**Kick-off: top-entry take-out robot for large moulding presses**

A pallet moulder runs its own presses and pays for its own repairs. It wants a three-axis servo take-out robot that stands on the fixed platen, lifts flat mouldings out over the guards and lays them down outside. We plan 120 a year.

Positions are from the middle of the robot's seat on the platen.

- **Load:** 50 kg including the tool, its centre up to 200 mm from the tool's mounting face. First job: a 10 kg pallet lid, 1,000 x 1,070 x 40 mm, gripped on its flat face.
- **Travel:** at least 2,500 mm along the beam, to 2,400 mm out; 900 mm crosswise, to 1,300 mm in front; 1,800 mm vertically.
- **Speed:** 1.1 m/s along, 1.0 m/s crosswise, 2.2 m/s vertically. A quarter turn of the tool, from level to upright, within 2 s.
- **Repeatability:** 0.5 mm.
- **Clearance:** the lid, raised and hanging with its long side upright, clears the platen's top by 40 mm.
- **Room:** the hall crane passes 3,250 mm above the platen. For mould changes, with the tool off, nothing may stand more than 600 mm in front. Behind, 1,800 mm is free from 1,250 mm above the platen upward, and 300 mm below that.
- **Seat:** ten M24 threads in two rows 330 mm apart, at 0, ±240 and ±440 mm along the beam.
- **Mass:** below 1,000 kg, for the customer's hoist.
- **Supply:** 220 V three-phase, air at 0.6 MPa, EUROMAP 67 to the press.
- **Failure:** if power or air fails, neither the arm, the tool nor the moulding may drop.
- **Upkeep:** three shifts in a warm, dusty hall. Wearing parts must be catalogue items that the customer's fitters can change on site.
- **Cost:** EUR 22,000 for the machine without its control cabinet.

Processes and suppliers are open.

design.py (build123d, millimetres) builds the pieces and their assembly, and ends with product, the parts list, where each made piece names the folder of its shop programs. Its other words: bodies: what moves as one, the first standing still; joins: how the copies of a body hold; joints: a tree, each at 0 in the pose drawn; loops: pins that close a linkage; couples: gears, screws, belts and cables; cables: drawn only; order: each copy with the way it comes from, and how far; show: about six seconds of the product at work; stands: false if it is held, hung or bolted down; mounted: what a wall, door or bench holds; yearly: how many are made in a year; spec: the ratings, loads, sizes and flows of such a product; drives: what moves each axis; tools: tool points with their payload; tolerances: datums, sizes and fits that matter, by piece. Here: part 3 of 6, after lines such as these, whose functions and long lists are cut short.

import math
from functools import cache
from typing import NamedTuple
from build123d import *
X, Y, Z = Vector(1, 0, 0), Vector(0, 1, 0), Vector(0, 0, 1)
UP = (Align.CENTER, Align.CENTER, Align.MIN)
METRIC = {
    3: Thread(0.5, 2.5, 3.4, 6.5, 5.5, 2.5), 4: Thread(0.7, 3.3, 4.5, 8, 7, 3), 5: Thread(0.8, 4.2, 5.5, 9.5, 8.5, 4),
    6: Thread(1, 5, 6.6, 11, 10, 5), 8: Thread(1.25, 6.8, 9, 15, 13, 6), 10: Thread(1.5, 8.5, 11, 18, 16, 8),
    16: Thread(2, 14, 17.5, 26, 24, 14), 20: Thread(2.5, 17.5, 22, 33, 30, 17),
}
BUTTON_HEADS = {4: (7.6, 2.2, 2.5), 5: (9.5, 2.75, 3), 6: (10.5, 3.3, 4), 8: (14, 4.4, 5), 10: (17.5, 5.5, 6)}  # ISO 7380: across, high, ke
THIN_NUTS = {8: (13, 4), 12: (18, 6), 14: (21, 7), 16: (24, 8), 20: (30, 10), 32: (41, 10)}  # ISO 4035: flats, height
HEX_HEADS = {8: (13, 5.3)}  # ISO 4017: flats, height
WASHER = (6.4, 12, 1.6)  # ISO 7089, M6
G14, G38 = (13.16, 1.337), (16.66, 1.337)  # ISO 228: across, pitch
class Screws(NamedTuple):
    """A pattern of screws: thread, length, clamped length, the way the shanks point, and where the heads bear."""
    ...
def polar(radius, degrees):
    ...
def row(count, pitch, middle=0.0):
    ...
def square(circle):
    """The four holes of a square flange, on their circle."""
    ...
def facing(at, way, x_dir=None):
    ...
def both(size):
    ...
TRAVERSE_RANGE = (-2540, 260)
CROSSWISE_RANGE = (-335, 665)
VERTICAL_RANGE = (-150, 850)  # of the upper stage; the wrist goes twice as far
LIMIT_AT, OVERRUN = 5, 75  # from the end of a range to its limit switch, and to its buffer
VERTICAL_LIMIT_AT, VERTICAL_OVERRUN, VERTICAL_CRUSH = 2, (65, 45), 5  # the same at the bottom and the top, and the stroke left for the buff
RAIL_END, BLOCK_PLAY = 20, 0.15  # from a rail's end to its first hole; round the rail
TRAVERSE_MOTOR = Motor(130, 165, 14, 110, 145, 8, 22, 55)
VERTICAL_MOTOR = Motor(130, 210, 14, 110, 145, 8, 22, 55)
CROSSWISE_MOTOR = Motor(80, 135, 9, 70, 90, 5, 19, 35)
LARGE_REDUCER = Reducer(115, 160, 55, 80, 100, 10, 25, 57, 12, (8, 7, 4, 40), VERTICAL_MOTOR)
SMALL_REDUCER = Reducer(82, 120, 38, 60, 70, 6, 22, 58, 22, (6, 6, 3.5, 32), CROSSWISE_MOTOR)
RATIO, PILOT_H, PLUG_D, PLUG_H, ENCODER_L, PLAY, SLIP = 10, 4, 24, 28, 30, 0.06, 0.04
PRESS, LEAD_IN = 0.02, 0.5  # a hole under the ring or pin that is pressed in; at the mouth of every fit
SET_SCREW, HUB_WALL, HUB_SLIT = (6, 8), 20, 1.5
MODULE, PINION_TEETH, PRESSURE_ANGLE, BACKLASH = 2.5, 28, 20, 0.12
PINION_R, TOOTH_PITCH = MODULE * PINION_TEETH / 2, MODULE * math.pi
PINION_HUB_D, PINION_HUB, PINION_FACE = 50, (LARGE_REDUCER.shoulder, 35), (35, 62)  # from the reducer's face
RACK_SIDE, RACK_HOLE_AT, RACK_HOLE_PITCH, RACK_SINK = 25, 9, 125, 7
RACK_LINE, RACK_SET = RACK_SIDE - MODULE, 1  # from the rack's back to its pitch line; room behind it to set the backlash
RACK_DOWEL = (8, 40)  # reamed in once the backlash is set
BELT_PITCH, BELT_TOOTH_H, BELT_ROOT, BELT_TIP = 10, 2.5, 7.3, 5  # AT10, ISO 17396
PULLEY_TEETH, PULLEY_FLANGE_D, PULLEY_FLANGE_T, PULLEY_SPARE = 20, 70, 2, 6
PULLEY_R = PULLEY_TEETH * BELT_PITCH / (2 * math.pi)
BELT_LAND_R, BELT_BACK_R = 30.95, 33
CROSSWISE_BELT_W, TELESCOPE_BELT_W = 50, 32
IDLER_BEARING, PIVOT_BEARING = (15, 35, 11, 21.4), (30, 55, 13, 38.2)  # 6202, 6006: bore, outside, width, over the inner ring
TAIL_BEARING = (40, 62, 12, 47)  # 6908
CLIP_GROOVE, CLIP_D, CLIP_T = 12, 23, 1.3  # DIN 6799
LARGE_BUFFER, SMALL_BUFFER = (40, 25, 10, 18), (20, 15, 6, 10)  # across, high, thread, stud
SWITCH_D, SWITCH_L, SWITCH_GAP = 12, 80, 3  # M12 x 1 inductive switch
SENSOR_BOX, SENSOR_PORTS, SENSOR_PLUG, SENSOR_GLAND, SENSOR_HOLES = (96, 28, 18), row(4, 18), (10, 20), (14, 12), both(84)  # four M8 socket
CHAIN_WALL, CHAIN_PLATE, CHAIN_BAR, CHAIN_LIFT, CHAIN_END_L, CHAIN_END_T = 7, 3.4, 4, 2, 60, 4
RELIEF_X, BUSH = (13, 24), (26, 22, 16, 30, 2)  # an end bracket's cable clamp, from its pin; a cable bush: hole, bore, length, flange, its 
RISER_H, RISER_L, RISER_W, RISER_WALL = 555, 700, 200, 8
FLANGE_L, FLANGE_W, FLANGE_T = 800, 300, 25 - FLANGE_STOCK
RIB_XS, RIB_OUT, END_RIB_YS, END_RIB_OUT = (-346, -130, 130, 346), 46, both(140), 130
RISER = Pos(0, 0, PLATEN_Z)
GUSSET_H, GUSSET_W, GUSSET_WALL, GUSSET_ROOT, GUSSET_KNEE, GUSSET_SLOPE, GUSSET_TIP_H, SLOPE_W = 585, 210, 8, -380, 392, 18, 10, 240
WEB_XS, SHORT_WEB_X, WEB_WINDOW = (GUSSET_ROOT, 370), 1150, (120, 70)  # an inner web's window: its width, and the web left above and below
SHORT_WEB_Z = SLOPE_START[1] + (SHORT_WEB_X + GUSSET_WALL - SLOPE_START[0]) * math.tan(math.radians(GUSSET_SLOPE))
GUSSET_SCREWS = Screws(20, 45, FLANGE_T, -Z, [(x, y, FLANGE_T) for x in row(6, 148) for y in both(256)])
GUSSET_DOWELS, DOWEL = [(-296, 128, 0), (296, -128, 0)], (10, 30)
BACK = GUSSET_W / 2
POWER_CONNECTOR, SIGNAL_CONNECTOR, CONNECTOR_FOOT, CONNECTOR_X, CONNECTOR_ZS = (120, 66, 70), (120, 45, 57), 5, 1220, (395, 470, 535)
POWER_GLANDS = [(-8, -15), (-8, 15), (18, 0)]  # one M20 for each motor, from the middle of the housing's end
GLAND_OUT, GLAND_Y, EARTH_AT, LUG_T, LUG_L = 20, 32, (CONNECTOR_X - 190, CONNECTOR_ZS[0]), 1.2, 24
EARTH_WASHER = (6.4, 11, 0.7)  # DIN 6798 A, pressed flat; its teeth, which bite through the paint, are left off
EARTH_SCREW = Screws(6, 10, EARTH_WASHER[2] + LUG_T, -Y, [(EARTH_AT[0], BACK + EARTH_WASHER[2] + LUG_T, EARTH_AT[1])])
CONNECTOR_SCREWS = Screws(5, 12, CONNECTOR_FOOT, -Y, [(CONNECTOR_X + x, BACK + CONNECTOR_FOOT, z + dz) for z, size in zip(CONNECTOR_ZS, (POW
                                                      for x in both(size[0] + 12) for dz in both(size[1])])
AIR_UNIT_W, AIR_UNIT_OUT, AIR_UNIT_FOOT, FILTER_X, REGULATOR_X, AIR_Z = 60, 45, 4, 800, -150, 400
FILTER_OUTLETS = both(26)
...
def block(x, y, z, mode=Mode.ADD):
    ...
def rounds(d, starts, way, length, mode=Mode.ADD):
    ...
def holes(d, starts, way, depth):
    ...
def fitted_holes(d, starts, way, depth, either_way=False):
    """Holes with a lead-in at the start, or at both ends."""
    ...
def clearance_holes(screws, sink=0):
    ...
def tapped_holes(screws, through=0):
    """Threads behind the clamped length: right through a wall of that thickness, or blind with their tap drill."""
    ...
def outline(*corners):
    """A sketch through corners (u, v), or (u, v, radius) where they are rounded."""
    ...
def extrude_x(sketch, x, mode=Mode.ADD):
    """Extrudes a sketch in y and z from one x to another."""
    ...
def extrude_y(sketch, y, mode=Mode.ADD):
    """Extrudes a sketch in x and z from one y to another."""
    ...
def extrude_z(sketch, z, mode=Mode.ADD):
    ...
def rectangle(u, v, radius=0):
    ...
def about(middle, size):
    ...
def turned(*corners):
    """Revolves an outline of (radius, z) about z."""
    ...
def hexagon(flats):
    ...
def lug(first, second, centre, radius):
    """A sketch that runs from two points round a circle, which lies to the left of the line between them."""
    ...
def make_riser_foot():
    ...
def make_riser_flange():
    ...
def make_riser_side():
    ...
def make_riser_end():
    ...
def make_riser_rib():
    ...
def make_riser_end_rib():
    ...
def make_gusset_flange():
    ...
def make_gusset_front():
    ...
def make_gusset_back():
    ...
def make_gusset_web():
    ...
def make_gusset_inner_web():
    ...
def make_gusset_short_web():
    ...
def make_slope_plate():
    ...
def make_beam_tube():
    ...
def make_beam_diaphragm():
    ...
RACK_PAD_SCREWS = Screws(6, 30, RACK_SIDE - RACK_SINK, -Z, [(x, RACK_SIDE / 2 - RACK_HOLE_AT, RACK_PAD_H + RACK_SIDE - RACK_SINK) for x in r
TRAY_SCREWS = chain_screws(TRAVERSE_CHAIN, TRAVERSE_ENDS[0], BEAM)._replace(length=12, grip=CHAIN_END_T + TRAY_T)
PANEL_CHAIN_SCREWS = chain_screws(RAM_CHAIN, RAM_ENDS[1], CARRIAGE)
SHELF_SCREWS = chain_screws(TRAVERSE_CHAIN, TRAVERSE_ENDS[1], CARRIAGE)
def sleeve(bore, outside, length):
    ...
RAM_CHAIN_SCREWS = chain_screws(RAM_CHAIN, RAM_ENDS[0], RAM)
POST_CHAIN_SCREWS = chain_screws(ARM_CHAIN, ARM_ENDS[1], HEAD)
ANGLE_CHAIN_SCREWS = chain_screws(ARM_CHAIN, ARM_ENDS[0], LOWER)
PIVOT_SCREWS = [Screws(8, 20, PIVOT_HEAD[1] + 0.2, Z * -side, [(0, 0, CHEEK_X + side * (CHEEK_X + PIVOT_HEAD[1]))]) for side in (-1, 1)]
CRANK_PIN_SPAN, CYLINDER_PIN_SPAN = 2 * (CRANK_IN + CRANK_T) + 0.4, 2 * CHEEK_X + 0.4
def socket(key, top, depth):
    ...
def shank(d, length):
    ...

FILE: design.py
@cache
def make_screw(kind, d, length):
    with BuildPart() as screw:
        if kind == "ISO4762":
            turned(*shank(d, length), (METRIC[d].head / 2, 0), (METRIC[d].head / 2, 0.9 * d), (METRIC[d].head / 2 - 0.1 * d, d), (0, d))
            socket(METRIC[d].key, d, 0.55 * d)
        elif kind == "ISO4017":
            flats, high = HEX_HEADS[d]
            turned(*shank(d, length), (flats / 2, 0), (0.6 * flats, 0.07 * flats), (0.6 * flats, high - 0.07 * flats), (flats / 2, high), (0, high))
            extrude_z(hexagon(flats), (-length, high), Mode.INTERSECT)
        elif kind == "ISO4026":
            turned(*shank(d, length), (0, 0))
            socket(d / 2, 0, 0.6 * d)
        else:
            across, high, key = BUTTON_HEADS[d] if kind == "ISO7380" else (5.6, 2.4, 2)
            with BuildSketch(Plane.XZ):
                with BuildLine():
                    Polyline((0.2 * across, high), (0, high), *shank(d, length), (across / 2, 0), (across / 2, 0.15 * high))
                    RadiusArc((across / 2, 0.15 * high), (0.2 * across, high), -0.6 * across)
                make_face()
            revolve(axis=Axis.Z)
            socket(key, high, 0.55 * high)
    return screw.part


@cache
def make_thin_nut(d):
    flats, high = THIN_NUTS[d]
    with BuildPart() as nut:
        turned((d / 2, 0), (flats / 2, 0), (0.6 * flats, 0.07 * flats), (0.6 * flats, high - 0.07 * flats), (flats / 2, high), (d / 2, high))
        extrude_z(hexagon(flats), (0, high), Mode.INTERSECT)
    return nut.part


@cache
def make_dowel(d, length):
    with BuildPart() as dowel:
        Cylinder(d / 2, length, align=UP)
        chamfer(dowel.edges().filter_by(GeomType.CIRCLE), 0.1 * d)
    return dowel.part


@cache
def make_ring(bore, outside, width):
    with BuildPart() as ring:
        turned((bore / 2, 0), (outside / 2, 0), (outside / 2, width), (bore / 2, width))
    return ring.part


@cache
def make_e_clip():
    with BuildPart() as clip:
        with BuildSketch():
            Circle(CLIP_D / 2)
            Circle(CLIP_GROOVE / 2, mode=Mode.SUBTRACT)
            Rectangle(CLIP_D, 0.85 * CLIP_GROOVE, align=(Align.MIN, Align.CENTER), mode=Mode.SUBTRACT)
        extrude(amount=CLIP_T)
    return clip.part


@cache
def make_inner_ring(bearing):
    bore, _, width, over = bearing
    return make_ring(bore, over, width)


@cache
def make_outer_ring(bearing):
    _, outside, width, over = bearing
    return sleeve(over + 0.4, outside, width)


@cache
def make_key(reducer):
    """A DIN 6885 key as it lies in its reducer's shaft."""
    width, height, deep, length = reducer.key
    with BuildPart() as key:
        with BuildSketch(Plane.YZ.offset(reducer.shaft / 2 - deep)), Locations((0, (reducer.shoulder + reducer.shaft_length) / 2)):
            SlotOverall(length, width, rotation=90)
        extrude(amount=height)
    return key.part


def key_top(reducer):
    return reducer.shaft / 2 - reducer.key[2] + reducer.key[1]


def keyed_bore(reducer, z, screw_z):
    """The bore, keyway and set screw hole of a hub on a reducer's shaft."""
    holes(reducer.shaft, [(0, 0, z[0])], Z, z[1] - z[0])
    block((0, key_top(reducer) + 0.3), both(reducer.key[0]), z, Mode.SUBTRACT)
    holes(SET_SCREW[0], [(0, 0, screw_z)], X, PULLEY_FLANGE_D)


@cache
def make_slot_nut():
    length, width, high = SLOT_NUT
    half = [(3, -high), (width / 2, -3.2), (width / 2, 0), (2.95, 0), (2.95, 0.9)]
    with BuildPart() as nut:
        extrude_x(outline(*half, *[(-y, z) for y, z in half[::-1]]), both(length))
        holes(6, [(0, 0, -high)], Z, 2 * high)
    return nut.part


@cache
def make_standoff():
    flats, high, stud = STANDOFF
    with BuildPart() as standoff:
        extrude_z(hexagon(flats), (0, high))
        rounds(3, [(0, 0, 0)], -Z, stud)
        holes(3, [(0, 0, high)], -Z, stud)
    return standoff.part


@cache
def make_buffer(buffer):
    across, high, thread, stud = buffer
    with BuildPart() as part:
        turned(*shank(thread, stud), (across / 2, 0), (across / 2, high, 2), (0, high))
    return part.part


# ================================================================ bought: guides, racks, belts
def rail_section(guide, play=0.0):
    w, n, h = guide.width / 2 + play, guide.waist / 2 + play, guide.height
    half = [(w, 0), (w, 0.45 * h + play), (n, 0.58 * h + play), (n, 0.68 * h - play), (w, 0.8 * h - play), (w, 0.95 * h + play), (w - 0.05 * h, h + play)]
    return outline(*half, *[(-y, z) for y, z in half[::-1]])


@cache
def make_rail(guide, length):
    count = int((length - 2 * RAIL_END) // guide.pitch) + 1
    seat = guide.height - guide.sink
    with BuildPart() as rail:
        extrude_x(rail_section(guide), both(length))
        clearance_holes(Screws(guide.screw, 0, seat, -Z, [(x, 0, seat) for x in row(count, guide.pitch)]), sink=guide.sink)
    return rail.part


def block_threads(guide):
    return [(x, y, guide.total) for x in both(guide.along) for y in both(guide.across)]


@cache
def make_guide_block(guide):
    with BuildPart() as part:
        block(both(guide.steel_length), both(guide.block_width), (guide.total - guide.flange, guide.total))
        block(both(guide.steel_length), both(guide.body_width), (guide.gap, guide.total))
        block(both(guide.block_length), both(guide.body_width - 2), (guide.gap, guide.total - 2))  # ball returns and wipers
        extrude_x(rail_section(guide, BLOCK_PLAY), both(guide.block_length), Mode.SUBTRACT)
        holes(guide.thread, block_threads(guide), -Z, guide.deep)
    return part.part


@cache
def make_rack(teeth, dowels):
    """Its back lies on y = 0 and its seat on z = 0."""
    length, lean, root = teeth * TOOTH_PITCH, math.tan(math.radians(PRESSURE_ANGLE)), RACK_LINE - 1.25 * MODULE
    foot, tip = TOOTH_PITCH / 4 + 1.25 * MODULE * lean, TOOTH_PITCH / 4 - MODULE * lean
    flanks = [corner for x in row(teeth, -TOOTH_PITCH) for corner in ((x + foot, root), (x + tip, RACK_SIDE), (x - tip, RACK_SIDE), (x - foot, root))]
    seats = [(x, RACK_HOLE_AT, RACK_SIDE - RACK_SINK) for x in row(round(length / RACK_HOLE_PITCH), RACK_HOLE_PITCH)]
    with BuildPart() as rack:
        extrude_z(outline((-length / 2, 0), (length / 2, 0), (length / 2, root), *flanks, (-length / 2, root)), (0, RACK_SIDE))
        clearance_holes(RACK_PAD_SCREWS._replace(seats=seats), sink=RACK_SINK)
        fitted_holes(RACK_DOWEL[0], [(x, RACK_HOLE_AT, RACK_SIDE) for x in row(dowels, RACK_PAD_L)], -Z, RACK_SIDE)
    return rack.part


@cache
def make_pinion():
    base, root, tip = PINION_R * math.cos(math.radians(PRESSURE_ANGLE)), PINION_R - 1.25 * MODULE, PINION_R + MODULE

    def involute(radius):
        angle = math.acos(base / max(radius, base))
        return math.degrees(math.tan(angle) - angle)

    def flank(radius, side):
        return polar(radius, side * (math.degrees((TOOTH_PITCH / 2 - BACKLASH) / (2 * PINION_R)) + involute(PINION_R) - involute(radius)))

    with BuildSketch() as tooth:
        with BuildLine():
            for side in (-1, 1):
                Line(flank(root - 1, side), flank(base, side))
                ThreePointArc(flank(base, side), flank(PINION_R, side), flank(tip, side))
            Line(flank(tip, -1), flank(tip, 1))
            Line(flank(root - 1, -1), flank(root - 1, 1))
        make_face()
    with BuildPart() as pinion:
        with BuildSketch(Plane.XY.offset(PINION_FACE[0])):
            Circle(root)
            with PolarLocations(0, PINION_TEETH):
                add(tooth.sketch)
        extrude(amount=PINION_FACE[1] - PINION_FACE[0])
        rounds(PINION_HUB_D, [(0, 0, PINION_HUB[0])], Z, PINION_HUB[1] - PINION_HUB[0])
        keyed_bore(LARGE_REDUCER, (PINION_HUB[0], PINION_FACE[1]), sum(PINION_HUB) / 2)
    return pinion.part


def wrapped_tooth(degrees, play=0.0):
    """The corners of a belt's tooth on a pulley."""
    root, tip, floor = BELT_ROOT / 2 + play, BELT_TIP / 2 + play, BELT_LAND_R - BELT_TOOTH_H - play
    return [polar(radius, degrees + math.degrees(side / PULLEY_R)) for radius, side in ((BELT_LAND_R, -root), (floor, -tip), (floor, tip), (BELT_LAND_R, root))]


PULLEY_ANGLES = [(k + 0.5) * 360 / PULLEY_TEETH for k in range(PULLEY_TEETH)]
DRIVE_PULLEY_Z, PULLEY_SCREW_Z = -TAIL_FACE, (SMALL_REDUCER.shoulder + SMALL_REDUCER.shaft_length) / 2
TAIL_BEARING_Z = BEARING_PLATE_X[0] - TAIL_FACE


def pulley_rim(width, middle):
    extrude_z(outline(*[corner for angle in PULLEY_ANGLES for corner in wrapped_tooth(angle, 0.15)]), about(middle, width))
    for side in (-1, 1):
        rounds(PULLEY_FLANGE_D, [(0, 0, middle + side * width / 2)], Z * -side, PULLEY_FLANGE_T)


@cache
def make_drive_pulley():
    width = CROSSWISE_BELT_W + PULLEY_SPARE
    rim, end, hub, shoulder = DRIVE_PULLEY_Z + width / 2, TAIL_BEARING_Z + TAIL_BEARING[2], (TAIL_BEARING[0] + PRESS) / 2, TAIL_BEARING[3] / 2
    with BuildPart() as pulley:
        pulley_rim(width, DRIVE_PULLEY_Z)
        turned((0, rim), (shoulder, rim), (shoulder, TAIL_BEARING_Z), (hub, TAIL_BEARING_Z), (hub, end - LEAD_IN), (hub - LEAD_IN, end), (0, end))
        keyed_bore(SMALL_REDUCER, (rim - width, end), PULLEY_SCREW_Z)
    return pulley.part


@cache
def make_idler(belt_width):
    width = belt_width + PULLEY_SPARE
    with BuildPart() as pulley:
        pulley_rim(width, 0)
        holes(IDLER_BEARING[1] - 5, [(0, 0, -width / 2)], Z, width)
        for side in (-1, 1):
            fitted_holes(IDLER_BEARING[1] - PRESS, [(0, 0, side * width / 2)], Z * -side, IDLER_BEARING[2])
    return pulley.part


@cache
def make_belt(span, width):
    """Round one pulley at the origin and one at x = span."""
    land, tip = BELT_LAND_R, BELT_LAND_R - BELT_TOOTH_H
    run = [corner for x in row(round(span / BELT_PITCH), BELT_PITCH) for corner in ((x - BELT_ROOT / 2, -land), (x - BELT_TIP / 2, -tip), (x + BELT_TIP / 2, -tip), (x + BELT_ROOT / 2, -land))]
    bend = [(x + span / 2, y) for angle in PULLEY_ANGLES[: PULLEY_TEETH // 2] for x, y in wrapped_tooth(angle - 90)]
    with BuildPart() as belt:
        with BuildSketch(), Locations((span / 2, 0)):
            SlotCenterToCenter(span, 2 * BELT_BACK_R)
            Polygon(*run, *bend, *[(-x, -y) for x, y in run + bend], align=None, mode=Mode.SUBTRACT)
        extrude(amount=width / 2, both=True)
    return belt.part


# ================================================================ bought: motors and reducers; the flange lies on z = 0 and the shaft points to +z
def motor_screws(motor):
    return Screws(motor.screw, 30 if motor.screw > 5 else 20, motor.flange, Z, [(x, y, -motor.flange) for x, y in square(motor.circle)])


def motor_plugs(motor):
    """Where the power and the encoder cable leave."""
    return [(0, motor.frame / 2 + PLUG_H, z - motor.length) for z in (ENCODER_L + 45, ENCODER_L / 2)]


def rotor_corners(motor, play):
    shaft, stack, back = motor.shaft / 2 + play, motor.frame / 4 + play, ENCODER_L - motor.length
    return [(0, back - play), (shaft, back - play), (shaft, back + 20 - play), (stack, back + 20 - play), (stack, play - 25), (shaft, play - 25), (shaft, motor.shaft_length - 1), (shaft - 1, motor.shaft_length), (0, motor.shaft_length)]


@cache
def make_motor(motor):
    arm, back = 2 * square(motor.circle)[0][0] - 1.5 * METRIC[motor.screw].head, ENCODER_L - motor.length
    with BuildPart() as case:
        extrude_z(rectangle(both(motor.frame), both(motor.frame), motor.screw), (-motor.flange, 0))
        rounds(motor.pilot, [(0, 0, 0)], Z, PILOT_H)
        with BuildSketch(Plane.XY.offset(back)):
            Rectangle(motor.frame, arm)
            Rectangle(arm, motor.frame)
            with PolarLocations(motor.frame / 2, 4), GridLocations(0, arm / 5, 1, 4):
                Rectangle(motor.frame / 9, arm / 10, mode=Mode.SUBTRACT)  # between the cooling ribs
        extrude(amount=-back - motor.flange)
        turned((0, -motor.length), (0.38 * motor.frame, -motor.length, 6), (0.38 * motor.frame, back), (0, back))
        rounds(PLUG_D, motor_plugs(motor), -Y, PLUG_H + motor.frame / 5)
        clearance_holes(motor_screws(motor))
        revolve(Plane.XZ * outline(*rotor_corners(motor, PLAY / 2)), Axis.Z, mode=Mode.SUBTRACT)
    return case.part


@cache
def make_rotor(motor):
    with BuildPart() as rotor:
        turned(*rotor_corners(motor, 0))
    return rotor.part


def output_corners(reducer, play):
    """The planet carrier and its shaft."""
    shaft, neck, carrier, back = reducer.shaft / 2, reducer.shaft / 2 + 3 + play, 0.3 * reducer.d + play, -0.3 * reducer.length
    return [(0, back - play), (carrier, back - play), (carrier, play - 25), (neck, play - 25), (neck, reducer.shoulder), (shaft, reducer.shoulder), (shaft, reducer.shaft_length - 1), (shaft - 1, reducer.shaft_length), (0, reducer.shaft_length)]


def input_corners(reducer, play):
    """The sun shaft and the hub that clamps the motor's shaft."""
    sun, hub, front, back = 6 + play, reducer.motor.shaft / 2 + HUB_WALL + play, -0.3 * reducer.length - 0.2, 10 - reducer.length
    collar = reducer.motor.shaft_length + 8 - reducer.length
    return [(0, back), (hub, back), (hub, collar + play), (sun, collar + play), (sun, front + 7 * play), (0, front + 7 * play)]


def hub_screw(reducer):
    """Across the slit of the input hub."""
    return Screws(6, 20, 8, -Y, [(reducer.motor.shaft / 2 + 7, 8, 22 - reducer.length)])


def reducer_threads(reducer):
    """Mouth, way, thread and depth of its tapped holes."""
    motor = reducer.motor
    return [((x, y, 0), -Z, reducer.screw, 2 * reducer.screw) for x, y in square(reducer.circle)] + [((x, y, -reducer.length), Z, motor.screw, 2.6 * motor.screw) for x, y in square(motor.circle)]


@cache
def make_reducer(reducer):
    motor, radius, front = reducer.motor, reducer.d / 2, reducer.adapter - reducer.length
    with BuildPart() as case:
        turned((0, front), (radius, front), (radius, 0.7 * front), (radius - 2, 0.7 * front), (radius - 2, 0.3 * front), (radius, 0.3 * front), (radius, 0), (reducer.pilot / 2, 0), (reducer.pilot / 2, PILOT_H), (0, PILOT_H))
        extrude_z(rectangle(both(motor.frame), both(motor.frame), motor.screw), (-reducer.length, front))
        holes(motor.pilot + SLIP, [(0, 0, -reducer.length)], Z, 10)
        for corners in (output_corners, input_corners):
            revolve(Plane.XZ * outline(*corners(reducer, PLAY / 2)), Axis.Z, mode=Mode.SUBTRACT)
        holes(METRIC[6].counterbore, hub_screw(reducer).seats, Y, motor.frame)
        for mouth, way, d, depth in reducer_threads(reducer):
            holes(d, [mouth], way, depth)
    return case.part


@cache
def make_reducer_output(reducer):
    with BuildPart() as output:
        turned(*output_corners(reducer, 0))
        add(make_key(reducer), mode=Mode.SUBTRACT)
    return output.part


@cache
def make_reducer_input(reducer):
    with BuildPart() as hub:
        turned(*input_corners(reducer, 0))
        holes(reducer.motor.shaft, [(0, 0, -reducer.length)], Z, reducer.motor.shaft_length + 2)
        block((0, reducer.d), both(HUB_SLIT), (-reducer.length, reducer.motor.shaft_length - reducer.length), Mode.SUBTRACT)
        clearance_holes(hub_screw(reducer), sink=reducer.d)
        tapped_holes(hub_screw(reducer), through=reducer.d)
    return hub.part


# ================================================================ bought: air
PISTON_T, BALANCE_END, BALANCE_SEAM, NIPPLE = 16, 6, 45, (18, 25)
BALANCE_PORT_Z, BALANCE_BOSS = 17, (28, 8)  # across, and how far it stands out
BALANCE_L = BALANCE_STROKE + PISTON_T + 2 * BALANCE_END
BALANCE_MOUTH = (0, BALANCE_D / 2 + BALANCE_BOSS[1], BALANCE_PORT_Z)
BALANCE_FOOT = UPPER_Z + FLOATING_JOINT[1] - HEAD_Z[0]  # where the rod enters its floating joint, from the cylinder's seat
ROD_THREAD = (16, 20)
PILOT_PORTS, PILOT_OUT = (9, 18), 14  # on a check valve's side: its pilot, and a branch off its inlet for the other valve's pilot
CHECK_VALVE, PORT_ELBOW = (18, 20, 24), (23, 18, 34)  # across, the tube's height and reach


@cache
def make_balance_cylinder():
    radius, nose, seam = BALANCE_D / 2, BALANCE_NOSE[0] / 2, BALANCE_L - BALANCE_SEAM
    with BuildPart() as barrel:
        turned((0, -BALANCE_NOSE[1]), (nose, -BALANCE_NOSE[1]), (nose, 0), (radius, 0), (radius, seam - 1), (radius - 1, seam), (radius, seam + 1), (radius, BALANCE_L - 4), (radius - 4, BALANCE_L),
               (NIPPLE[0] / 2, BALANCE_L), (NIPPLE[0] / 2, BALANCE_L + NIPPLE[1], 3), (0, BALANCE_L + NIPPLE[1]))
        rounds(BALANCE_BOSS[0], [(0, 0, BALANCE_PORT_Z)], Y, radius + BALANCE_BOSS[1])
        holes(BALANCE_BORE, [(0, 0, BALANCE_END)], Z, BALANCE_STROKE + PISTON_T)
        holes(BALANCE_ROD + PLAY, [(0, 0, BALANCE_END)], -Z, BALANCE_END + BALANCE_NOSE[1])
        holes(G38[0], [BALANCE_MOUTH], -Y, 10)
        holes(11, [BALANCE_MOUTH], -Y, radius)
    return barrel.part


def piston_rod(bore, rod, piston, end):
    """A piston from z = piston on toward its rod's threaded end."""
    way = math.copysign(1, end - piston)
    with BuildPart() as part:
        rounds(bore - PLAY, [(0, 0, piston)], Z * way, PISTON_T)
        rounds(rod, [(0, 0, piston)], Z * way, abs(end - piston))
        rounds(ROD_THREAD[0], [(0, 0, end)], Z * way, ROD_THREAD[1])
    return part.part


@cache
def make_balance_rod():
    return piston_rod(BALANCE_BORE, BALANCE_ROD, BALANCE_END + PISTON_T + VERTICAL_CRUSH + VERTICAL_OVERRUN[0] - VERTICAL_RANGE[0], BALANCE_FOOT)


@cache
def make_floating_joint():
    across, high, thread, stud = FLOATING_JOINT
    with BuildPart() as joint:
        turned(*shank(thread, stud), (across / 2, 0), (across / 2, high - 12), (across / 2 - 3, high - 9), (across / 2 - 3, high), (0, high))
        holes(ROD_THREAD[0], [(0, 0, high)], -Z, ROD_THREAD[1] + 3)
    return joint.part


@cache
def make_lock_cylinder():
    side, length = LOCK_BODY
    with BuildPart() as body:
        extrude_z(rectangle(both(side), both(side), 5), (-length, 0))
        holes(32, [(0, 0, 10 - length)], Z, LOCK_STROKE + 15)
        holes(LOCK_PIN, [(0, 0, 0)], -Z, length / 2)
        holes(METRIC[LOCK_SCREWS.d].clearance, [(x, y, 0) for x in both(LOCK_HOLES) for y in both(LOCK_HOLES)], -Z, length)
        rounds(12, [(side / 2, 0, -15)], X, 12)  # push-in port
        extrude_z(reed_section(0, side / 2), (-length, 0), Mode.SUBTRACT)
    return body.part


@cache
def make_lock_pin():
    back, radius = 10 - LOCK_BODY[1], (LOCK_PIN - PLAY) / 2
    with BuildPart() as pin:
        turned((0, back), (16 - PLAY / 2, back), (16 - PLAY / 2, back + 15), (radius, back + 15), (radius, LOCK_REACH - 2), (radius - 2, LOCK_REACH), (0, LOCK_REACH))
    return pin.part


def reed_section(middle=0, top=0):
    """A cylinder's sensor slot, and the barbed switch that snaps into it."""
    half = [(REED[0] / 2, top), (REED[0] / 2, top - 2), (REED[0] / 2 + 0.4, top - 2), (REED[0] / 2, top - REED[1])]
    return outline(*[(middle + x, y) for x, y in half], *[(middle - x, y) for x, y in half[::-1]])


@cache
def make_flip_cylinder():
    side, rear, front = FLIP_CYLINDER
    with BuildPart() as body:
        extrude_z(rectangle(both(side), both(side), 10), (rear, front))
        extrude_x(lug((FLIP_EYE[0] / 2 + 4, rear), (-FLIP_EYE[0] / 2 - 4, rear), (0, 0), FLIP_EYE[0] / 2), both(FLIP_EYE[1]))
        holes(PIN_D, [(-side, 0, 0)], X, 2 * side)
        holes(FLIP_BORE, [(0, 0, FLIP_ROOM[0])], Z, FLIP_ROOM[1] - FLIP_ROOM[0])
        holes(FLIP_ROD + PLAY, [(0, 0, front)], -Z, front - FLIP_ROOM[1])
        holes(G14[0], [(0, side / 2, z) for z in FLIP_PORTS], -Y, 12)
        extrude_z(Rot(0, 0, 180) * reed_section(REED_X, side / 2), (rear, front), Mode.SUBTRACT)
    return body.part


@cache
def make_flip_rod():
    return piston_rod(FLIP_BORE, FLIP_ROD, FLIP_ROOM[0] + 1, FLIP_LENGTH - ROD_END[4])


@cache
def make_rod_end():
    eye, width, ball_width, ball, length, neck = ROD_END
    with BuildPart() as end:
        rounds(eye, [(-width / 2, 0, 0)], X, width)
        rounds(ball - 8, [(-ball_width / 2, 0, 0)], X, ball_width)
        turned((0, -length), (neck / 2 + 2, -length), (neck / 2 + 2, 8 - length), (neck / 2, 10 - length), (neck / 2, -eye / 2 - 10), (width / 2 - 1, 3 - eye / 2), (0, 3 - eye / 2))
        holes(PIN_D, [(-ball_width, 0, 0)], X, 2 * ball_width)
        holes(ROD_THREAD[0], [(0, 0, -length)], Z, ROD_THREAD[1] + 8)
    return end.part


@cache
def make_reed_switch():
    with BuildPart() as switch:
        extrude_z(reed_section(), both(REED[2]))
    return switch.part


def elbow(thread, stud, across, high, reach, bore, side_ports=()):
    """A fitting on z = 0 whose push-in port points to +x."""
    with BuildPart() as fitting:
        rounds(thread, [(0, 0, 0)], -Z, stud)
        extrude_z(hexagon(across + 1), (0, 4))
        rounds(across, [(0, 0, 4)], Z, high + across / 2 - 3)
        rounds(across - 1, [(0, 0, high)], X, reach)
        for z in side_ports:
            rounds(7, [(0, 0, z)], -Y, PILOT_OUT)
        holes(0.65 * thread, [(0, 0, -stud)], Z, stud + high + 1)
        holes(bore, [(0, 0, high)], X, reach)
    return fitting.part


@cache
def make_check_valve():
    return elbow(G14[0], 7, *CHECK_VALVE, 6, PILOT_PORTS)


@cache
def make_port_elbow():
    return elbow(G38[0], 8, *PORT_ELBOW, 11)


@cache
def make_stem_elbow():
    return elbow(5, 4, *ELBOW, 4)


@cache
def make_absorber():
    with BuildPart() as absorber:
        turned((0, 0), (8.5, 0, 1), (8.5, ABSORBER_CAP), (ABSORBER_D / 2, ABSORBER_CAP), (ABSORBER_D / 2, ABSORBER_L - 7), (7.5, ABSORBER_L - 7), (7.5, ABSORBER_L), (0, ABSORBER_L))
    return absorber.part


FLIP_OUTLETS, COIL_X = both(21), (VALVE[0] + VALVE_COIL[1]) / 2


def valve(coils, outlets, exhausts):
    """Lies on z = 0, its outlets to +y, and its inlet to -y between the silencers."""
    length, high, thick = VALVE
    with BuildPart() as body:
        block(both(length), both(high), (0, thick))
        for x in coils:
            block(about(x, VALVE_COIL[1]), about(VALVE_COIL[2], high), (0, thick))
        rounds(13, [(x, high / 2, thick / 2) for x in outlets], Y, VALVE_COIL[0])
        rounds(13, [(x, -high / 2, thick / 2) for x in (0, *exhausts)], -Y, VALVE_COIL[0])
        clearance_holes(VALVE_SCREWS._replace(way=-Z, seats=[(u, v, VALVE_SCREWS.grip) for u, v in VALVE_HOLES]), sink=thick)
    return body.part


@cache
def make_flip_valve():
    return valve((-COIL_X, COIL_X), FLIP_OUTLETS, both(36))


@cache
def make_lock_valve():
    return valve([COIL_X], [0], [18])


@cache
def make_air_manifold():
    wide, long, high = MANIFOLD
    with BuildPart() as part:
        extrude_z(rectangle(both(wide), both(long), 3), (0, high))
        rounds(15, [(0, y, high) for y in MANIFOLD_PORTS], Z, PORT_OUT)
        rounds(15, [(-wide / 2, 0, high / 2)], -X, PORT_OUT)
        rounds(15, [(0, -long / 2, high / 2)], -Y, PORT_OUT)
        clearance_holes(MANIFOLD_SCREWS._replace(seats=[Vector(at) - Vector(*MANIFOLD_AT, PLATE_T) for at in MANIFOLD_SCREWS.seats]), sink=high)
    return part.part


@cache
def make_ejector():
    thick, wide, high = EJECTOR
    with BuildPart() as ejector:
        extrude_x(rectangle(both(wide), both(high), 3), (0, thick))
        rounds(13, [(thick / 2, 0, high / 2)], Z, 10)  # supply
        rounds(13, [(thick / 2, wide / 2, high / 2 - 18)], Y, 10)  # vacuum
        rounds(14, [(thick / 2, 0, -high / 2)], -Z, 22)  # silencer
        block((2, thick - 2), (wide / 2, wide / 2 + 8), (-30, 20))  # vacuum switch
        holes(METRIC[EJECTOR_SCREWS.d].clearance, [(0, 0, z) for z in EJECTOR_HOLES], X, thick)
    return ejector.part


DISTRIBUTOR_PORTS = row(8, 15)


@cache
def make_distributor():
    wide, long, high = DISTRIBUTOR
    with BuildPart() as part:
        extrude_z(rectangle(both(wide), both(long), 3), (0, high))
        rounds(11, [(wide / 2, y, high / 2) for y in DISTRIBUTOR_PORTS], X, 6)
        rounds(13, [(0, long / 2, high / 2)], Y, 8)
        clearance_holes(DISTRIBUTOR_SCREWS._replace(seats=[(0, y, DISTRIBUTOR_SCREWS.grip) for y in DISTRIBUTOR_HOLES]), sink=high)
    return part.part


@cache
def make_stem():
    """A sprung level compensator; z = 0 is the underside of its bracket."""
    radius, holder = STEM_D / 2, 15 - STEM_BELOW
    coils = [corner for k in range(6) for corner in ((4.5, holder + 4.5 * k + 1), (6.5, holder + 4.5 * k + 3.2))]
    with BuildPart() as stem:
        turned((0, -STEM_BELOW), (9, -STEM_BELOW), (9, holder), (4.5, holder), *coils, (4.5, STEM_GUIDE[0]), (radius, STEM_GUIDE[0]), (radius, STEM_GUIDE[1]), (4, STEM_GUIDE[1]), (4, STEM_ABOVE - 7), (6, STEM_ABOVE - 7), (6, STEM_ABOVE), (0, STEM_ABOVE))
        holes(G14[0], [(0, 0, -STEM_BELOW)], Z, 11.5)
        holes(5, [(0, 0, STEM_ABOVE)], -Z, 6)
        holes(3, [(0, 0, STEM_ABOVE)], -Z, STEM_ABOVE + STEM_BELOW)
    return stem.part


@cache
def make_cup_fitting():
    with BuildPart() as fitting:
        extrude_z(hexagon(CUP_HEX[0]), (-CUP_HEX[1], 0))
        turned((0, -15), (6, -15), (6, -14), (7, -10.5), (6, -10.5), (6, 0), (G14[0] / 2, 0), (G14[0] / 2, 9.5), (0, 9.5))
        holes(6, [(0, 0, -15)], Z, 25)
    return fitting.part


@cache
def make_cup():
    top, roof = -CUP_HEX[1], 6.5 - CUP_H
    with BuildPart() as cup:
        turned((6, top), (6, -10.5), (7, -10.5), (6, -14), (6, roof), (0.33 * CUP_D, roof), (CUP_D / 2, -CUP_H), (CUP_D / 2, 1 - CUP_H), (0.37 * CUP_D, roof + 2.8), (10, top - 7), (10, top))
    return cup.part


@cache
def make_tank():
    """A 10 litre receiver, upright on its saddle, which lies on x = 0."""
    radius, wall, (wide, high, thick) = TANK_D / 2, 3, SADDLE
    low, top = about(-TANK_DROP, TANK_H)
    with BuildPart() as shell:
        turned((0, low), (radius, low, 60), (radius, top, 60), (0, top))
        rounds(24, [(0, 0, top - wall)], Z, 18)  # safety valve
        rounds(18, [(0, 0, low + wall)], -Z, 22)  # drain
        rounds(26, [(0, radius - wall, z) for z in (-TANK_DROP - 100, -TANK_DROP - 50)], Y, 20)  # ports
    with BuildPart() as room:
        turned((0, low + wall), (radius - wall, low + wall, 60 - wall), (radius - wall, top - wall, 60 - wall), (0, top - wall))
    with BuildPart() as tank:
        extrude_x(rectangle(both(wide), both(high), 8), (-thick, 0))
        for y in both(110):
            block((-TANK_OUT, 0), about(y, thick), both(high))
        with Locations((-TANK_OUT, 0, 0)):
            add(shell.part)
            add(room.part, mode=Mode.SUBTRACT)
        holes(METRIC[TANK_SCREWS.d].clearance, [(0, y, z) for y, z in CAP_HOLES], -X, thick)
    return tank.part


def air_unit(bowl, outlets, shut_off=0):
    """A regulator with its gauge, on a bracket that lies on y = 0; its ports point along x."""
    side = AIR_UNIT_W / 2
    with BuildPart() as unit:
        extrude_y(rectangle(both(AIR_UNIT_W + 36), (side - 5, side + 25), 4), (0, AIR_UNIT_FOOT))
        block(both(AIR_UNIT_W), (0, AIR_UNIT_OUT + side), both(AIR_UNIT_W))
        rounds(40, [(0, AIR_UNIT_OUT, side)], Z, 55)  # knob
        rounds(42, [(0, AIR_UNIT_OUT + side, 0)], Y, 22)  # gauge
        rounds(20, [(side, AIR_UNIT_OUT, 0)], X, 18 + shut_off)  # G1/2 push-in ports
        rounds(20, [(-side, AIR_UNIT_OUT, z) for z in outlets], -X, 18)
        if shut_off:
            block((side, side + shut_off), about(AIR_UNIT_OUT, 44), both(32))
            rounds(30, [(side + shut_off / 2, AIR_UNIT_OUT + 22, 0)], Y, 24)  # its knob takes a padlock
        if bowl:
            rounds(52, [(0, AIR_UNIT_OUT, -side)], -Z, bowl)
            rounds(12, [(0, AIR_UNIT_OUT, -side)], -Z, bowl + 18)
        holes(METRIC[AIR_UNIT_SCREWS.d].clearance, [(x - FILTER_X, 0, z - AIR_Z) for x, _, z in AIR_UNIT_SCREWS.seats[:2]], Y, AIR_UNIT_FOOT)
    return unit.part


@cache
def make_filter_regulator():
    return air_unit(bowl=95, outlets=FILTER_OUTLETS, shut_off=40)


@cache
def make_balance_regulator():
    return air_unit(bowl=0, outlets=[0])

@cache
def make_hose_clip():
    with BuildPart() as clip:
        extrude_x(outline((0, -28), (HOSE_CLIP_SCREWS.grip, -28), (HOSE_CLIP_SCREWS.grip, -12), (HOSE_CLIP_YS[1] + 9, -12, 6), (HOSE_CLIP_YS[1] + 9, 12, 6), (0, 12)), both(16))
        for line, y in zip(("balance air", "main air"), HOSE_CLIP_YS):
            holes(LINES[line][0] + 1, [(-8, y, 0)], X, 16)
        holes(METRIC[HOSE_CLIP_SCREWS.d].clearance, [(0, 0, -20)], Y, HOSE_CLIP_SCREWS.grip)
    return clip.part


@cache
def make_lubricator():
    with BuildPart() as can:
        turned(*shank(16, 14), (LUBRICATOR_D / 2 - 8, 0), (LUBRICATOR_D / 2, 12), (LUBRICATOR_D / 2, LUBRICATOR_L, 16), (0, LUBRICATOR_L))
    return can.part


# ================================================================ bought: switches, connectors, cable chains
@cache
def make_switch():
    with BuildPart() as switch:
        turned((0, 0), (SWITCH_D / 2 - 0.8, 0), (SWITCH_D / 2 - 0.8, 2), (SWITCH_D / 2, 2), (SWITCH_D / 2, SWITCH_L - 3), (SWITCH_D / 2 - 2, SWITCH_L), (0, SWITCH_L))
    return switch.part


def connector(size, gland, glands):
    """A surface housing with the cabinet's plug on it; it lies on y = 0."""
    long, wide, high = size
    with BuildPart() as housing:
        extrude_y(rectangle(both(long + 28), both(wide + 12), 4), (0, CONNECTOR_FOOT))
        rounds(gland, [(long / 2, GLAND_Y + y, z) for y, z in glands], X, GLAND_OUT)
        rounds(18, [(-long / 2, GLAND_Y, 0)], -X, GLAND_OUT)  # M16 gland
        extrude_y(rectangle(both(long), both(wide), 6), (0, high))
        extrude_y(rectangle(both(long - 12), both(wide - 8), 4), (high, high + 6))
        for side in (-1, 1):
            block(about(side * 30, 14), (high - 22, high - 2), both(wide + 8))  # locking levers
        holes(METRIC[CONNECTOR_SCREWS.d].clearance, [(x, 0, z) for x in both(long + 12) for z in both(wide)], Y, CONNECTOR_FOOT)
    return housing.part


@cache
def make_power_connector():
    return connector(POWER_CONNECTOR, 23, POWER_GLANDS)


@cache
def make_signal_connector():
    return connector(SIGNAL_CONNECTOR, 34, [(0, 0)])


@cache
def make_sensor_box():
    """It lies on z = 0 with its four plugs in; the trunk leaves along x."""
    long, wide, high = SENSOR_BOX
    with BuildPart() as box:
        extrude_z(rectangle(both(long), both(wide), 4), (0, high))
        rounds(SENSOR_PLUG[0], [(x, 0, high) for x in SENSOR_PORTS], Z, SENSOR_PLUG[1])
        rounds(SENSOR_GLAND[0], [(long / 2, 0, high / 2)], X, SENSOR_GLAND[1])
        holes(METRIC[HEAD_BOX_SCREWS.d].clearance, [(x, 0, 0) for x in SENSOR_HOLES], Z, high)
    return box.part


@cache
def make_earth_lug():
    """It lies on z = 0, its barrel along x."""
    with BuildPart() as part:
        extrude_z(lug((12, -3), (12, 3), (0, 0), 6), (0, LUG_T))
        rounds(6.4, [(11, 0, 3.2)], X, LUG_L - 11)
        holes(WASHER[0], [(0, 0, 0)], Z, LUG_T)
    return part.part


@cache
def make_cable_bush():
    hole, bore, length, flange, thick = BUSH
    with BuildPart() as bush:
        turned((bore / 2, -thick), (flange / 2, -thick), (flange / 2, 0), (hole / 2 + 0.15, 0), (hole / 2 + 0.15, length), (bore / 2, length))
    return bush.part


def chain_plates(chain, pin, way, length, outer):
    """A pair of side plates round the pin at x = pin: outer ones with its hole, or inner ones with the pin."""
    half, face = chain.height / 2, chain.width / 2 if outer else chain.width / 2 - CHAIN_WALL + CHAIN_PLATE
    with BuildSketch() as plate:
        with Locations((pin, 0)):
            Circle(half)
        with Locations((pin + way * length / 2, 0)):
            Rectangle(length, chain.height)
        with Locations((pin + way * chain.pitch, 0)):
            Circle(half + 0.5, mode=Mode.SUBTRACT)
    for side in (-1, 1):
        extrude_z(plate.sketch, sorted((side * face, side * (face - CHAIN_PLATE))))
        rounds(half / 1.5 + 0.3 * outer, [(pin, 0, side * (chain.width / 2 - CHAIN_WALL))], Z * side, CHAIN_WALL, Mode.SUBTRACT if outer else Mode.ADD)


@cache
def make_chain_link(chain):
    half, length = chain.height / 2, chain.pitch - 0.3 * chain.height
    with BuildPart() as link:
        chain_plates(chain, 0, 1, length, outer=True)
        chain_plates(chain, chain.pitch, -1, length, outer=False)
        for side in (-1, 1):
            block(about(chain.pitch / 2, 0.25 * chain.pitch), about(side * (half - CHAIN_BAR / 2), CHAIN_BAR), both(chain.width - 2))
    return link.part


@cache
def make_chain_end(chain, outer, across=1, out=1):
    """An end bracket, its floor on z = -seat, with a split clamp that grips each cable; across and out say which way its lanes lie."""
    with BuildPart() as cheeks:
        chain_plates(chain._replace(pitch=2 * CHAIN_END_L), 0, 1, CHAIN_END_L, outer)
    with BuildPart() as end:
        add(cheeks.part, rotation=(90, 0, 0))
        block((0.35 * chain.height, CHAIN_END_L), both(chain.width), (-chain.seat, CHAIN_END_T - chain.seat))
        block(RELIEF_X, both(chain.width - 2 * CHAIN_WALL - 1), (-chain.seat, chain.height / 2 - CHAIN_BAR))
        for d, lanes in LINES.values():
            if chain in lanes:
                holes(d, [(RELIEF_X[0], across * lanes[chain][0], out * lanes[chain][1])], X, RELIEF_X[1] - RELIEF_X[0])
        holes(METRIC[5].clearance, [(CHAIN_END_L / 2, y, -chain.seat) for y in chain.screw_ys], Z, CHAIN_END_T)
    return end.part


@cache
def make_moulding():
    wide, long, high, floor, rim, radius = MOULDING
    with BuildPart() as lid:
        extrude_z(rectangle(both(wide), both(long), radius), (-floor, high - floor))
        chamfer(lid.edges().group_by(Axis.Z)[0], floor)
        extrude_z(rectangle(both(wide - 2 * rim), both(long - 2 * rim), radius - rim), (0, high), Mode.SUBTRACT)
    return lid.part


# ================================================================ places
SIDES = (-1, 1)
BEAM_ENDS = [BEAM * facing((x, 0, -BEAM_H / 2), X * -side, Y) for x, side in zip(BEAM_X, SIDES)]
PAD_XS = row(2, PAD_PITCH, BEAM_MIDDLE)
RACK_BACK_Y = PINION_R + RACK_LINE
RACK_X = CARRIAGE_X + TRAVERSE_DRIVE_X + (TRAVERSE_RACK_TEETH / 2 - TRAVERSE_RACK_MESH) * TOOTH_PITCH
RACK_PADS = [BEAM * Pos(x, RACK_BACK_Y - RACK_SIDE / 2, 0) for x in row(3, RACK_PAD_L, RACK_X)]
BUFFER_REACH, FLAG_REACH = OVERRUN + LARGE_BUFFER[1], LIMIT_AT + FLAG[0] / 2
BEAM_STOPS = [BEAM * facing((CARRIAGE_X + end + side * (STRIKER_SPAN / 2 + BUFFER_REACH), STOP_Y, 0), Z, X * -side) for end, side in zip(TRAVERSE_RANGE, SIDES)]
RAM_STOPS = [RAM * facing((-RAM_SIDE / 2, POST_AT[1] - RAM_Y - end - side * (POST[1] / 2 + BUFFER_REACH), RAM_LUG_Z), -X, Y * side) for end, side in zip(CROSSWISE_RANGE, SIDES)]
BEAM_FLAGS = [BEAM * Pos(CARRIAGE_X + x + end + side * FLAG_REACH, y, 0) for (x, y), end, side in zip(TRAVERSE_SWITCHES, TRAVERSE_RANGE, SIDES)]
AREA_CAMS = [BEAM * Pos(CARRIAGE_X + x + end - side * AREA_CAM_L / 2, y, 0) for (x, y), end, side in zip(TRAVERSE_SWITCHES[2:], TRAVERSE_RANGE, SIDES)]
RAM_FLAGS = [RAM * facing((-RAM_SIDE / 2, POST_AT[1] - RAM_Y - end - side * FLAG_REACH, PLATE_T + z - RAM_Z), -X, Y) for end, side, z in zip(CROSSWISE_RANGE, SIDES, POST_SWITCH_ZS)]

# each switch from its sensing face, and how far along it its nut bears
TRAVERSE_SWITCH_Z, POST_SWITCH_X = FLAG[2] + SWITCH_GAP - CARRIAGE_Z, RAM_X - RAM_SIDE / 2 - FLAG[2] - SWITCH_GAP
SWITCHES = [(CARRIAGE * facing((x, y, TRAVERSE_SWITCH_Z), Z), PLATE_T - TRAVERSE_SWITCH_Z) for x, y in TRAVERSE_SWITCHES]
SWITCHES += [(CARRIAGE * facing((POST_SWITCH_X, POST_AT[1], PLATE_T + z), -X), POST_SWITCH_X - POST_AT[0] + POST[0] / 2) for z in POST_SWITCH_ZS]
SWITCHES += [(HEAD * facing((x, y, z), -X), x - HEAD_X[0]) for y, z, x in HEAD_SWITCHES]

LARGE_DRIVES = [TRAVERSE_DRIVE, VERTICAL_DRIVE]
TRAVERSE_MOTOR_AT = TRAVERSE_DRIVE * Pos(0, 0, -LARGE_REDUCER.length) * Rot(0, 0, -90)
VERTICAL_MOTOR_AT = VERTICAL_DRIVE * Pos(0, 0, -LARGE_REDUCER.length)
TAIL_MOTOR_AT = TAIL_DRIVE * Pos(0, 0, -SMALL_REDUCER.length)
PINION_SCREW_AT = facing((key_top(LARGE_REDUCER) + SET_SCREW[1], 0, sum(PINION_HUB) / 2), X)
PULLEY_SCREW_AT = facing((key_top(SMALL_REDUCER) + SET_SCREW[1], 0, PULLEY_SCREW_Z), X)
TAIL_BEARING_AT = TAIL_DRIVE * Pos(0, 0, TAIL_BEARING_Z)

RAM_FORK = RAM * facing((0, JACK_GAP, CROSSWISE_AXLE_Z), Y, X)
TELESCOPE_FORKS = [UPPER * Pos(0, TELESCOPE_AXLE_Y, 0), UPPER * facing((0, TELESCOPE_AXLE_Y, UPPER_L - JACK_GAP), -Z, X)]
FORKS = [(RAM_FORK, CROSSWISE_BELT_W), *[(at, TELESCOPE_BELT_W) for at in TELESCOPE_FORKS]]
IDLERS = [(at * facing((0, 0, FORK_AXLE), X, Z), width) for at, width in FORKS]
IDLER_BEARINGS = [at * facing((0, 0, side * (width + PULLEY_SPARE) / 2), Z * -side) for at, width in IDLERS for side in SIDES]
JACK_NUTS = [at * Pos(x, 0, -JACK_GAP) for at in (RAM_FORK, TELESCOPE_FORKS[1]) for x in JACK_XS]

BALANCE = HEAD * Pos(*BALANCE_AT, HEAD_Z[0])
BALANCE_PORT = BALANCE * facing(BALANCE_MOUTH, Y, Z)
LOCK = HEAD * facing((HEAD_X[0], *LOCK_AT), X, Y)
BOARD_FRAME = CARRIAGE * facing((PANEL_FACE + STANDOFF[1], *BOARD_AT), X, Y)
VALVES = [CARRIAGE * facing((PANEL_FACE, *at), X, Y) for at in (FLIP_VALVE_AT, LOCK_VALVE_AT)]
AIR_MANIFOLD = CARRIAGE * Pos(*MANIFOLD_AT, PLATE_T)
EARTH_LUG = GUSSET * facing((EARTH_AT[0], BACK + EARTH_WASHER[2], EARTH_AT[1]), Y, X)
REEDS = [FLIP_CYLINDER_AT * Rot(0, 0, 180) * Pos(REED_X, FLIP_CYLINDER[0] / 2, z) for z in REED_ZS] + [LOCK * Pos(0, LOCK_BODY[0] / 2, z) for z in LOCK_REED_ZS]
BUSHES = [RAM * facing((TAIL_CABLE_AT[0], RAM_L + RAM_END_T, TAIL_CABLE_AT[1]), -Y), WRIST * facing((LOWER_W / 2, *CHEEK_CABLE_AT), X), LOWER * facing((LOWER_W / 2, *LOWER_PORT_AT), -X)]
LUBRICATOR = CARRIAGE * facing((LUBRICATOR_X, *LUBRICATOR_AT), -X)
SENSOR_BOXES = [HEAD * facing((HEAD_X[0], *HEAD_BOX_AT), -X, Z), WRIST * facing((0, WRIST_Y[1], WRIST_H - WRIST_BLOCK_T / 2), Y, X)]
LOWER_CLAMP_FRAME = LOWER * facing((0, LOWER_D / 2, LOWER_CLAMP_Z), Y, Z)

PIVOT = WRIST * facing((-CHEEK_X, 0, 0), X)
PIVOT_BEARINGS = [WRIST * facing((side * CHEEK_X, 0, 0), X * -side) for side in SIDES]
PINS = [(WRIST * facing((0, *at), X, Z), span) for at, span in ((CRANK_PIN, CRANK_PIN_SPAN), (CYLINDER_PIN, CYLINDER_PIN_SPAN))]
CHECK_VALVES = [FLIP_CYLINDER_AT * facing((0, FLIP_CYLINDER[0] / 2, z), Y, -Z) for z in FLIP_PORTS]
HOLDERS = [WRIST * facing((-CHEEK_X, ABSORBER_R, HOLDER_AT), Z, -X), WRIST * facing((CHEEK_X, HOLDER_AT, ABSORBER_R), Y, X)]
ABSORBER_TIP = FLIP_PLATE_Z + FLIP_STRIKER[2] + FLIP_STOP_OUT - HOLDER_AT
FLIP_STRIKERS = [WRIST * facing((side * (CHEEK_X + ABSORBER_OUT), 0, FLIP_PLATE_Z), Z, X * -side) for side in SIDES]
EJECTORS = [WRIST * Pos(CHEEK_X + k * EJECTOR[0], *EJECTOR_AT) for k in (0, 1)]
DISTRIBUTORS = [WRIST * facing((x, y, FLIP_FACE), Z, X * side) for (x, y), side in zip(DISTRIBUTOR_ATS, SIDES)]
STEM_BRACKETS = [WRIST * facing((x, y, BARS_Z), Z, X * side) for x, side in zip(CUP_BAR_XS, SIDES) for y in CUP_YS]
STEMS = [at * Pos(STEM_OUT, 0, 0) for at in STEM_BRACKETS]
SLOT_NUTS = [facing((x, y, BARS_Z + BAR - BAR_LIP), Z, X) for x, y, _ in LONG_BAR_SCREWS.seats] + [facing((x, y, BARS_Z + BAR_LIP), -Z, X) for x, y, _ in CUP_BAR_SCREWS.seats]
SLOT_NUTS += [facing((x, y, BARS_Z - BAR_LIP), Z, Y) for x, y, _ in STEM_BRACKET_SCREWS.seats]

# name: frame, sizes, the bodies at its two ends, the axis that rolls it, and the far end's travel for each of that axis's millimetres
CHAINS = {
    "Traverse": (TRAVERSE_CHAIN_AT, TRAVERSE_CHAIN, "base", "carriage", "traverse", 1),
    "Ram": (RAM_CHAIN_AT, RAM_CHAIN, "ram", "carriage", "crosswise", -1),
    "Arm": (ARM_CHAIN_AT, ARM_CHAIN, "lower stage", "ram", "vertical", -2),
}
LINKS = {name: [frame * Pos(x, y, 0) * Rot(0, 0, angle) for x, y, angle in chain_pins(chain, chain_bends(chain))[:-1]] for name, (frame, chain, *_) in CHAINS.items()}

# name: the body, then each frame with its pattern
FASTENERS = {
    "Gusset screw": ("base", [(GUSSET, GUSSET_SCREWS)]),
    "Beam cap screw": ("base", [(BEAM, CAP_SCREWS)]),
    "Tank screw": ("base", [(BEAM, TANK_SCREWS)]),
    "Traverse rail screw": ("base", [(BEAM * Pos(x, y, 0), PAD_SCREWS) for y in TRAVERSE_RAIL_YS for x in PAD_XS]),
    "Traverse rack screw": ("base", [(at, RACK_PAD_SCREWS) for at in RACK_PADS]),
    "Service screw": ("base", [(GUSSET, screws) for screws in (CONNECTOR_SCREWS, AIR_UNIT_SCREWS, HOSE_CLIP_SCREWS)]),
    "Earth screw": ("base", [(GUSSET, EARTH_SCREW)]),
    "Tray screw": ("base", [(BEAM, TRAY_SCREWS)]),
    "Traverse block screw": ("carriage", [(CARRIAGE, TRAVERSE_BLOCK_SCREWS)]),
    "Ram block screw": ("carriage", [(CARRIAGE, RAM_BLOCK_SCREWS)]),
    "Striker screw": ("carriage", [(CARRIAGE, STRIKER_SCREWS)]),
    "Stop post screw": ("carriage", [(CARRIAGE, POST_SCREWS)]),
    "Traverse reducer screw": ("carriage", [(CARRIAGE, TRAVERSE_REDUCER_SCREWS)]),
    "Traverse motor screw": ("carriage", [(TRAVERSE_MOTOR_AT, motor_screws(TRAVERSE_MOTOR))]),
    "Traverse hub screw": ("traverse rotor", [(TRAVERSE_DRIVE, hub_screw(LARGE_REDUCER))]),
    "Crosswise hub screw": ("crosswise rotor", [(TAIL_DRIVE, hub_screw(SMALL_REDUCER))]),
    "Vertical hub screw": ("vertical rotor", [(VERTICAL_DRIVE, hub_screw(LARGE_REDUCER))]),
    "Crosswise clamp screw, thread lock": ("carriage", [(CARRIAGE, CROSSWISE_CLAMP_SCREWS)]),
    "Carrier screw": ("carriage", [(CARRIAGE, CARRIER_SCREWS)]),
    "Lubricator screw": ("carriage", [(CARRIAGE, LUBRICATOR_SCREWS)]),
    "Hatch screw": ("carriage", [(CARRIAGE, HATCH_SCREWS)]),
    "Panel screw, thread lock": ("carriage", [(CARRIAGE, PANEL_SCREWS), (CARRIAGE, CHAIN_BRACKET_SCREWS)]),
    "Valve screw": ("carriage", [(CARRIAGE, VALVE_SCREWS), (CARRIAGE, MANIFOLD_SCREWS)]),
    "Board screw": ("carriage", [(BOARD_FRAME, Screws(3, 6, BOARD[2], -Z, [(u, v, BOARD[2]) for u, v in BOARD_HOLES], "ISO7045"))]),
    "Carriage chain screw": ("carriage", [(CARRIAGE, SHELF_SCREWS), (CARRIAGE, PANEL_CHAIN_SCREWS)]),
    "Hood screw": ("carriage", [(CARRIAGE, screws) for screws in HOOD_SCREWS]),
    "Ram rail screw": ("ram", [(RAM * facing((x, RAM_RAIL_Y, -RAM_SIDE / 2), -Z, Y), RAM_PAD_SCREWS) for x in RAM_RAIL_XS]),
    "Ram jack screw": ("ram", [(RAM, RAM_JACK_SCREWS)]),
    "Tail plate screw": ("ram", [(RAM, TAIL_PLATE_SCREWS), (RAM, BEARING_PLATE_SCREWS)]),
    "Guard screw": ("ram", [(RAM, GUARD_SCREWS)]),
    "Tail reducer screw": ("ram", [(RAM, TAIL_REDUCER_SCREWS)]),
    "Tail motor screw": ("ram", [(TAIL_MOTOR_AT, motor_screws(CROSSWISE_MOTOR))]),
    "Ram chain screw": ("ram", [(RAM, RAM_CHAIN_SCREWS), (HEAD, POST_CHAIN_SCREWS)]),
    "Head screw": ("ram", [(RAM, HEAD_SCREWS)]),
    "Head block screw": ("ram", [(HEAD, HEAD_BLOCK_SCREWS)]),
    "Head clamp screw, thread lock": ("ram", [(HEAD, HEAD_CLAMP_SCREWS)]),
    "Drive plate screw": ("ram", [(HEAD, DRIVE_PLATE_SCREWS)]),
    "Vertical reducer screw": ("ram", [(HEAD, VERTICAL_REDUCER_SCREWS)]),
    "Vertical motor screw": ("ram", [(VERTICAL_MOTOR_AT, motor_screws(VERTICAL_MOTOR))]),
    "Pinion cover screw": ("ram", [(HEAD, screws) for screws in COVER_SCREWS]),
    "Cylinder bracket screw": ("ram", [(HEAD, screws) for screws in BRACKET_SCREWS]),
    "Stop bar screw": ("ram", [(HEAD, STOP_BAR_SCREWS)]),
    "Lock screw": ("ram", [(HEAD, LOCK_SCREWS)]),
    "Head box screw": ("ram", [(HEAD, HEAD_BOX_SCREWS)]),
    "Chain post screw": ("ram", [(HEAD, CHAIN_POST_SCREWS)]),
    "Upper rail screw": ("upper stage", [(UPPER, UPPER_RAIL_SCREWS)]),
    "Vertical rack screw": ("upper stage", [(UPPER, VERTICAL_RACK_SCREWS)]),
    "Lower block screw": ("upper stage", [(UPPER, LOWER_BLOCK_SCREWS)]),
    "Stage end screw": ("upper stage", [(UPPER, screws) for screws in END_SCREWS]),
    "Foot fork screw": ("upper stage", [(UPPER, FOOT_FORK_SCREWS)]),
    "Top jack screw": ("upper stage", [(UPPER, TOP_JACK_SCREWS)]),
    "Lower rail screw": ("lower stage", [(LOWER, LOWER_RAIL_SCREWS)]),
    "Lower clamp screw, thread lock": ("lower stage", [(LOWER, LOWER_CLAMP_SCREWS)]),

    "Catch screw": ("lower stage", [(LOWER, CATCH_SCREWS)]),
    "Fall stop screw, thread lock": ("lower stage", [(LOWER, FALL_STOP_SCREWS)]),
    "Chain angle screw, thread lock": ("lower stage", [(LOWER, ANGLE_SCREWS)]),
    "Lower chain screw": ("lower stage", [(LOWER, ANGLE_CHAIN_SCREWS)]),
    "Wrist block screw": ("lower stage", [(WRIST, WRIST_BLOCK_SCREWS)]),
    "Cheek screw": ("lower stage", [(WRIST, screws) for screws in CHEEK_SCREWS]),
    "Wrist cover screw": ("lower stage", [(WRIST, screws) for screws in WRIST_COVER_SCREWS]),
    "Holder screw, thread lock": ("lower stage", [(WRIST, screws) for screws in HOLDER_SCREWS]),
    "Wrist box screw": ("lower stage", [(WRIST, WRIST_BOX_SCREWS)]),
    "Ejector screw": ("lower stage", [(WRIST, EJECTOR_SCREWS)]),
    "Pivot screw, thread lock": ("tool", [(PIVOT, screws) for screws in PIVOT_SCREWS]),
    "Crank screw, thread lock": ("tool", [(WRIST, CRANK_SCREWS)]),
    "Flip striker screw, thread lock": ("tool", [(WRIST, FLIP_STRIKER_SCREWS)]),
    "Tool screw": ("tool", [(WRIST, TOOL_SCREWS)]),
    "Long bar screw": ("tool", [(WRIST, LONG_BAR_SCREWS)]),
    "Cup bar screw": ("tool", [(WRIST, CUP_BAR_SCREWS)]),
    "Stem bracket screw": ("tool", [(WRIST, STEM_BRACKET_SCREWS)]),
    "Distributor screw": ("tool", [(WRIST, DISTRIBUTOR_SCREWS)]),
}


def fasteners(name):
    return [frame * facing(at, -screws.way) * make_screw(screws.kind, screws.d, screws.length) for frame, screws in FASTENERS[name][1] for at in screws.seats]


if __name__ == "__main__":
    assembly = Compound(children=[
        RISER * make_riser_foot(),  # Riser foot-1
        *[RISER * Pos(0, y, FLANGE_T) * make_riser_side() for y in both(RISER_W - RISER_WALL)],  # Riser side
        *[RISER * Pos(x, 0, FLANGE_T) * make_riser_end() for x in both(RISER_L - RISER_WALL)],  # Riser end
        *[RISER * facing((x, side * RISER_W / 2, FLANGE_T), Z, Y * side) * make_riser_rib() for side in SIDES for x in RIB_XS],  # Riser rib
        *[RISER * facing((side * RISER_L / 2, y, FLANGE_T), Z, X * side) * make_riser_end_rib() for side in SIDES for y in END_RIB_YS],  # Riser end rib
        GUSSET * make_riser_flange(),  # Riser flange-1
        *[GUSSET * Pos(x, y, -DOWEL[1] / 2) * make_dowel(*DOWEL) for x, y, _ in GUSSET_DOWELS],  # Gusset dowel
        GUSSET * make_gusset_flange(),  # Gusset flange-1
        GUSSET * make_gusset_front(),  # Gusset front-1
        GUSSET * make_gusset_back(),  # Gusset back-1
        GUSSET * Pos(WEB_XS[0], 0, FLANGE_T) * make_gusset_web(),  # Gusset web-1
        GUSSET * Pos(WEB_XS[1], 0, FLANGE_T) * make_gusset_inner_web(),  # Gusset inner web-1
        GUSSET * Pos(SHORT_WEB_X, 0, SHORT_WEB_Z) * make_gusset_short_web(),  # Gusset short web-1
        GUSSET * Pos(GUSSET_KNEE, 0, FLANGE_T) * Rot(0, -GUSSET_SLOPE, 0) * make_slope_plate(),  # Slope plate-1
        BEAM * Pos(BEAM_MIDDLE, 0, -BEAM_H / 2) * make_beam_tube(),  # Beam tube-1
        *[at * Pos(0, 0, CAP_T) * make_beam_diaphragm() for at in BEAM_ENDS],  # Beam diaphragm
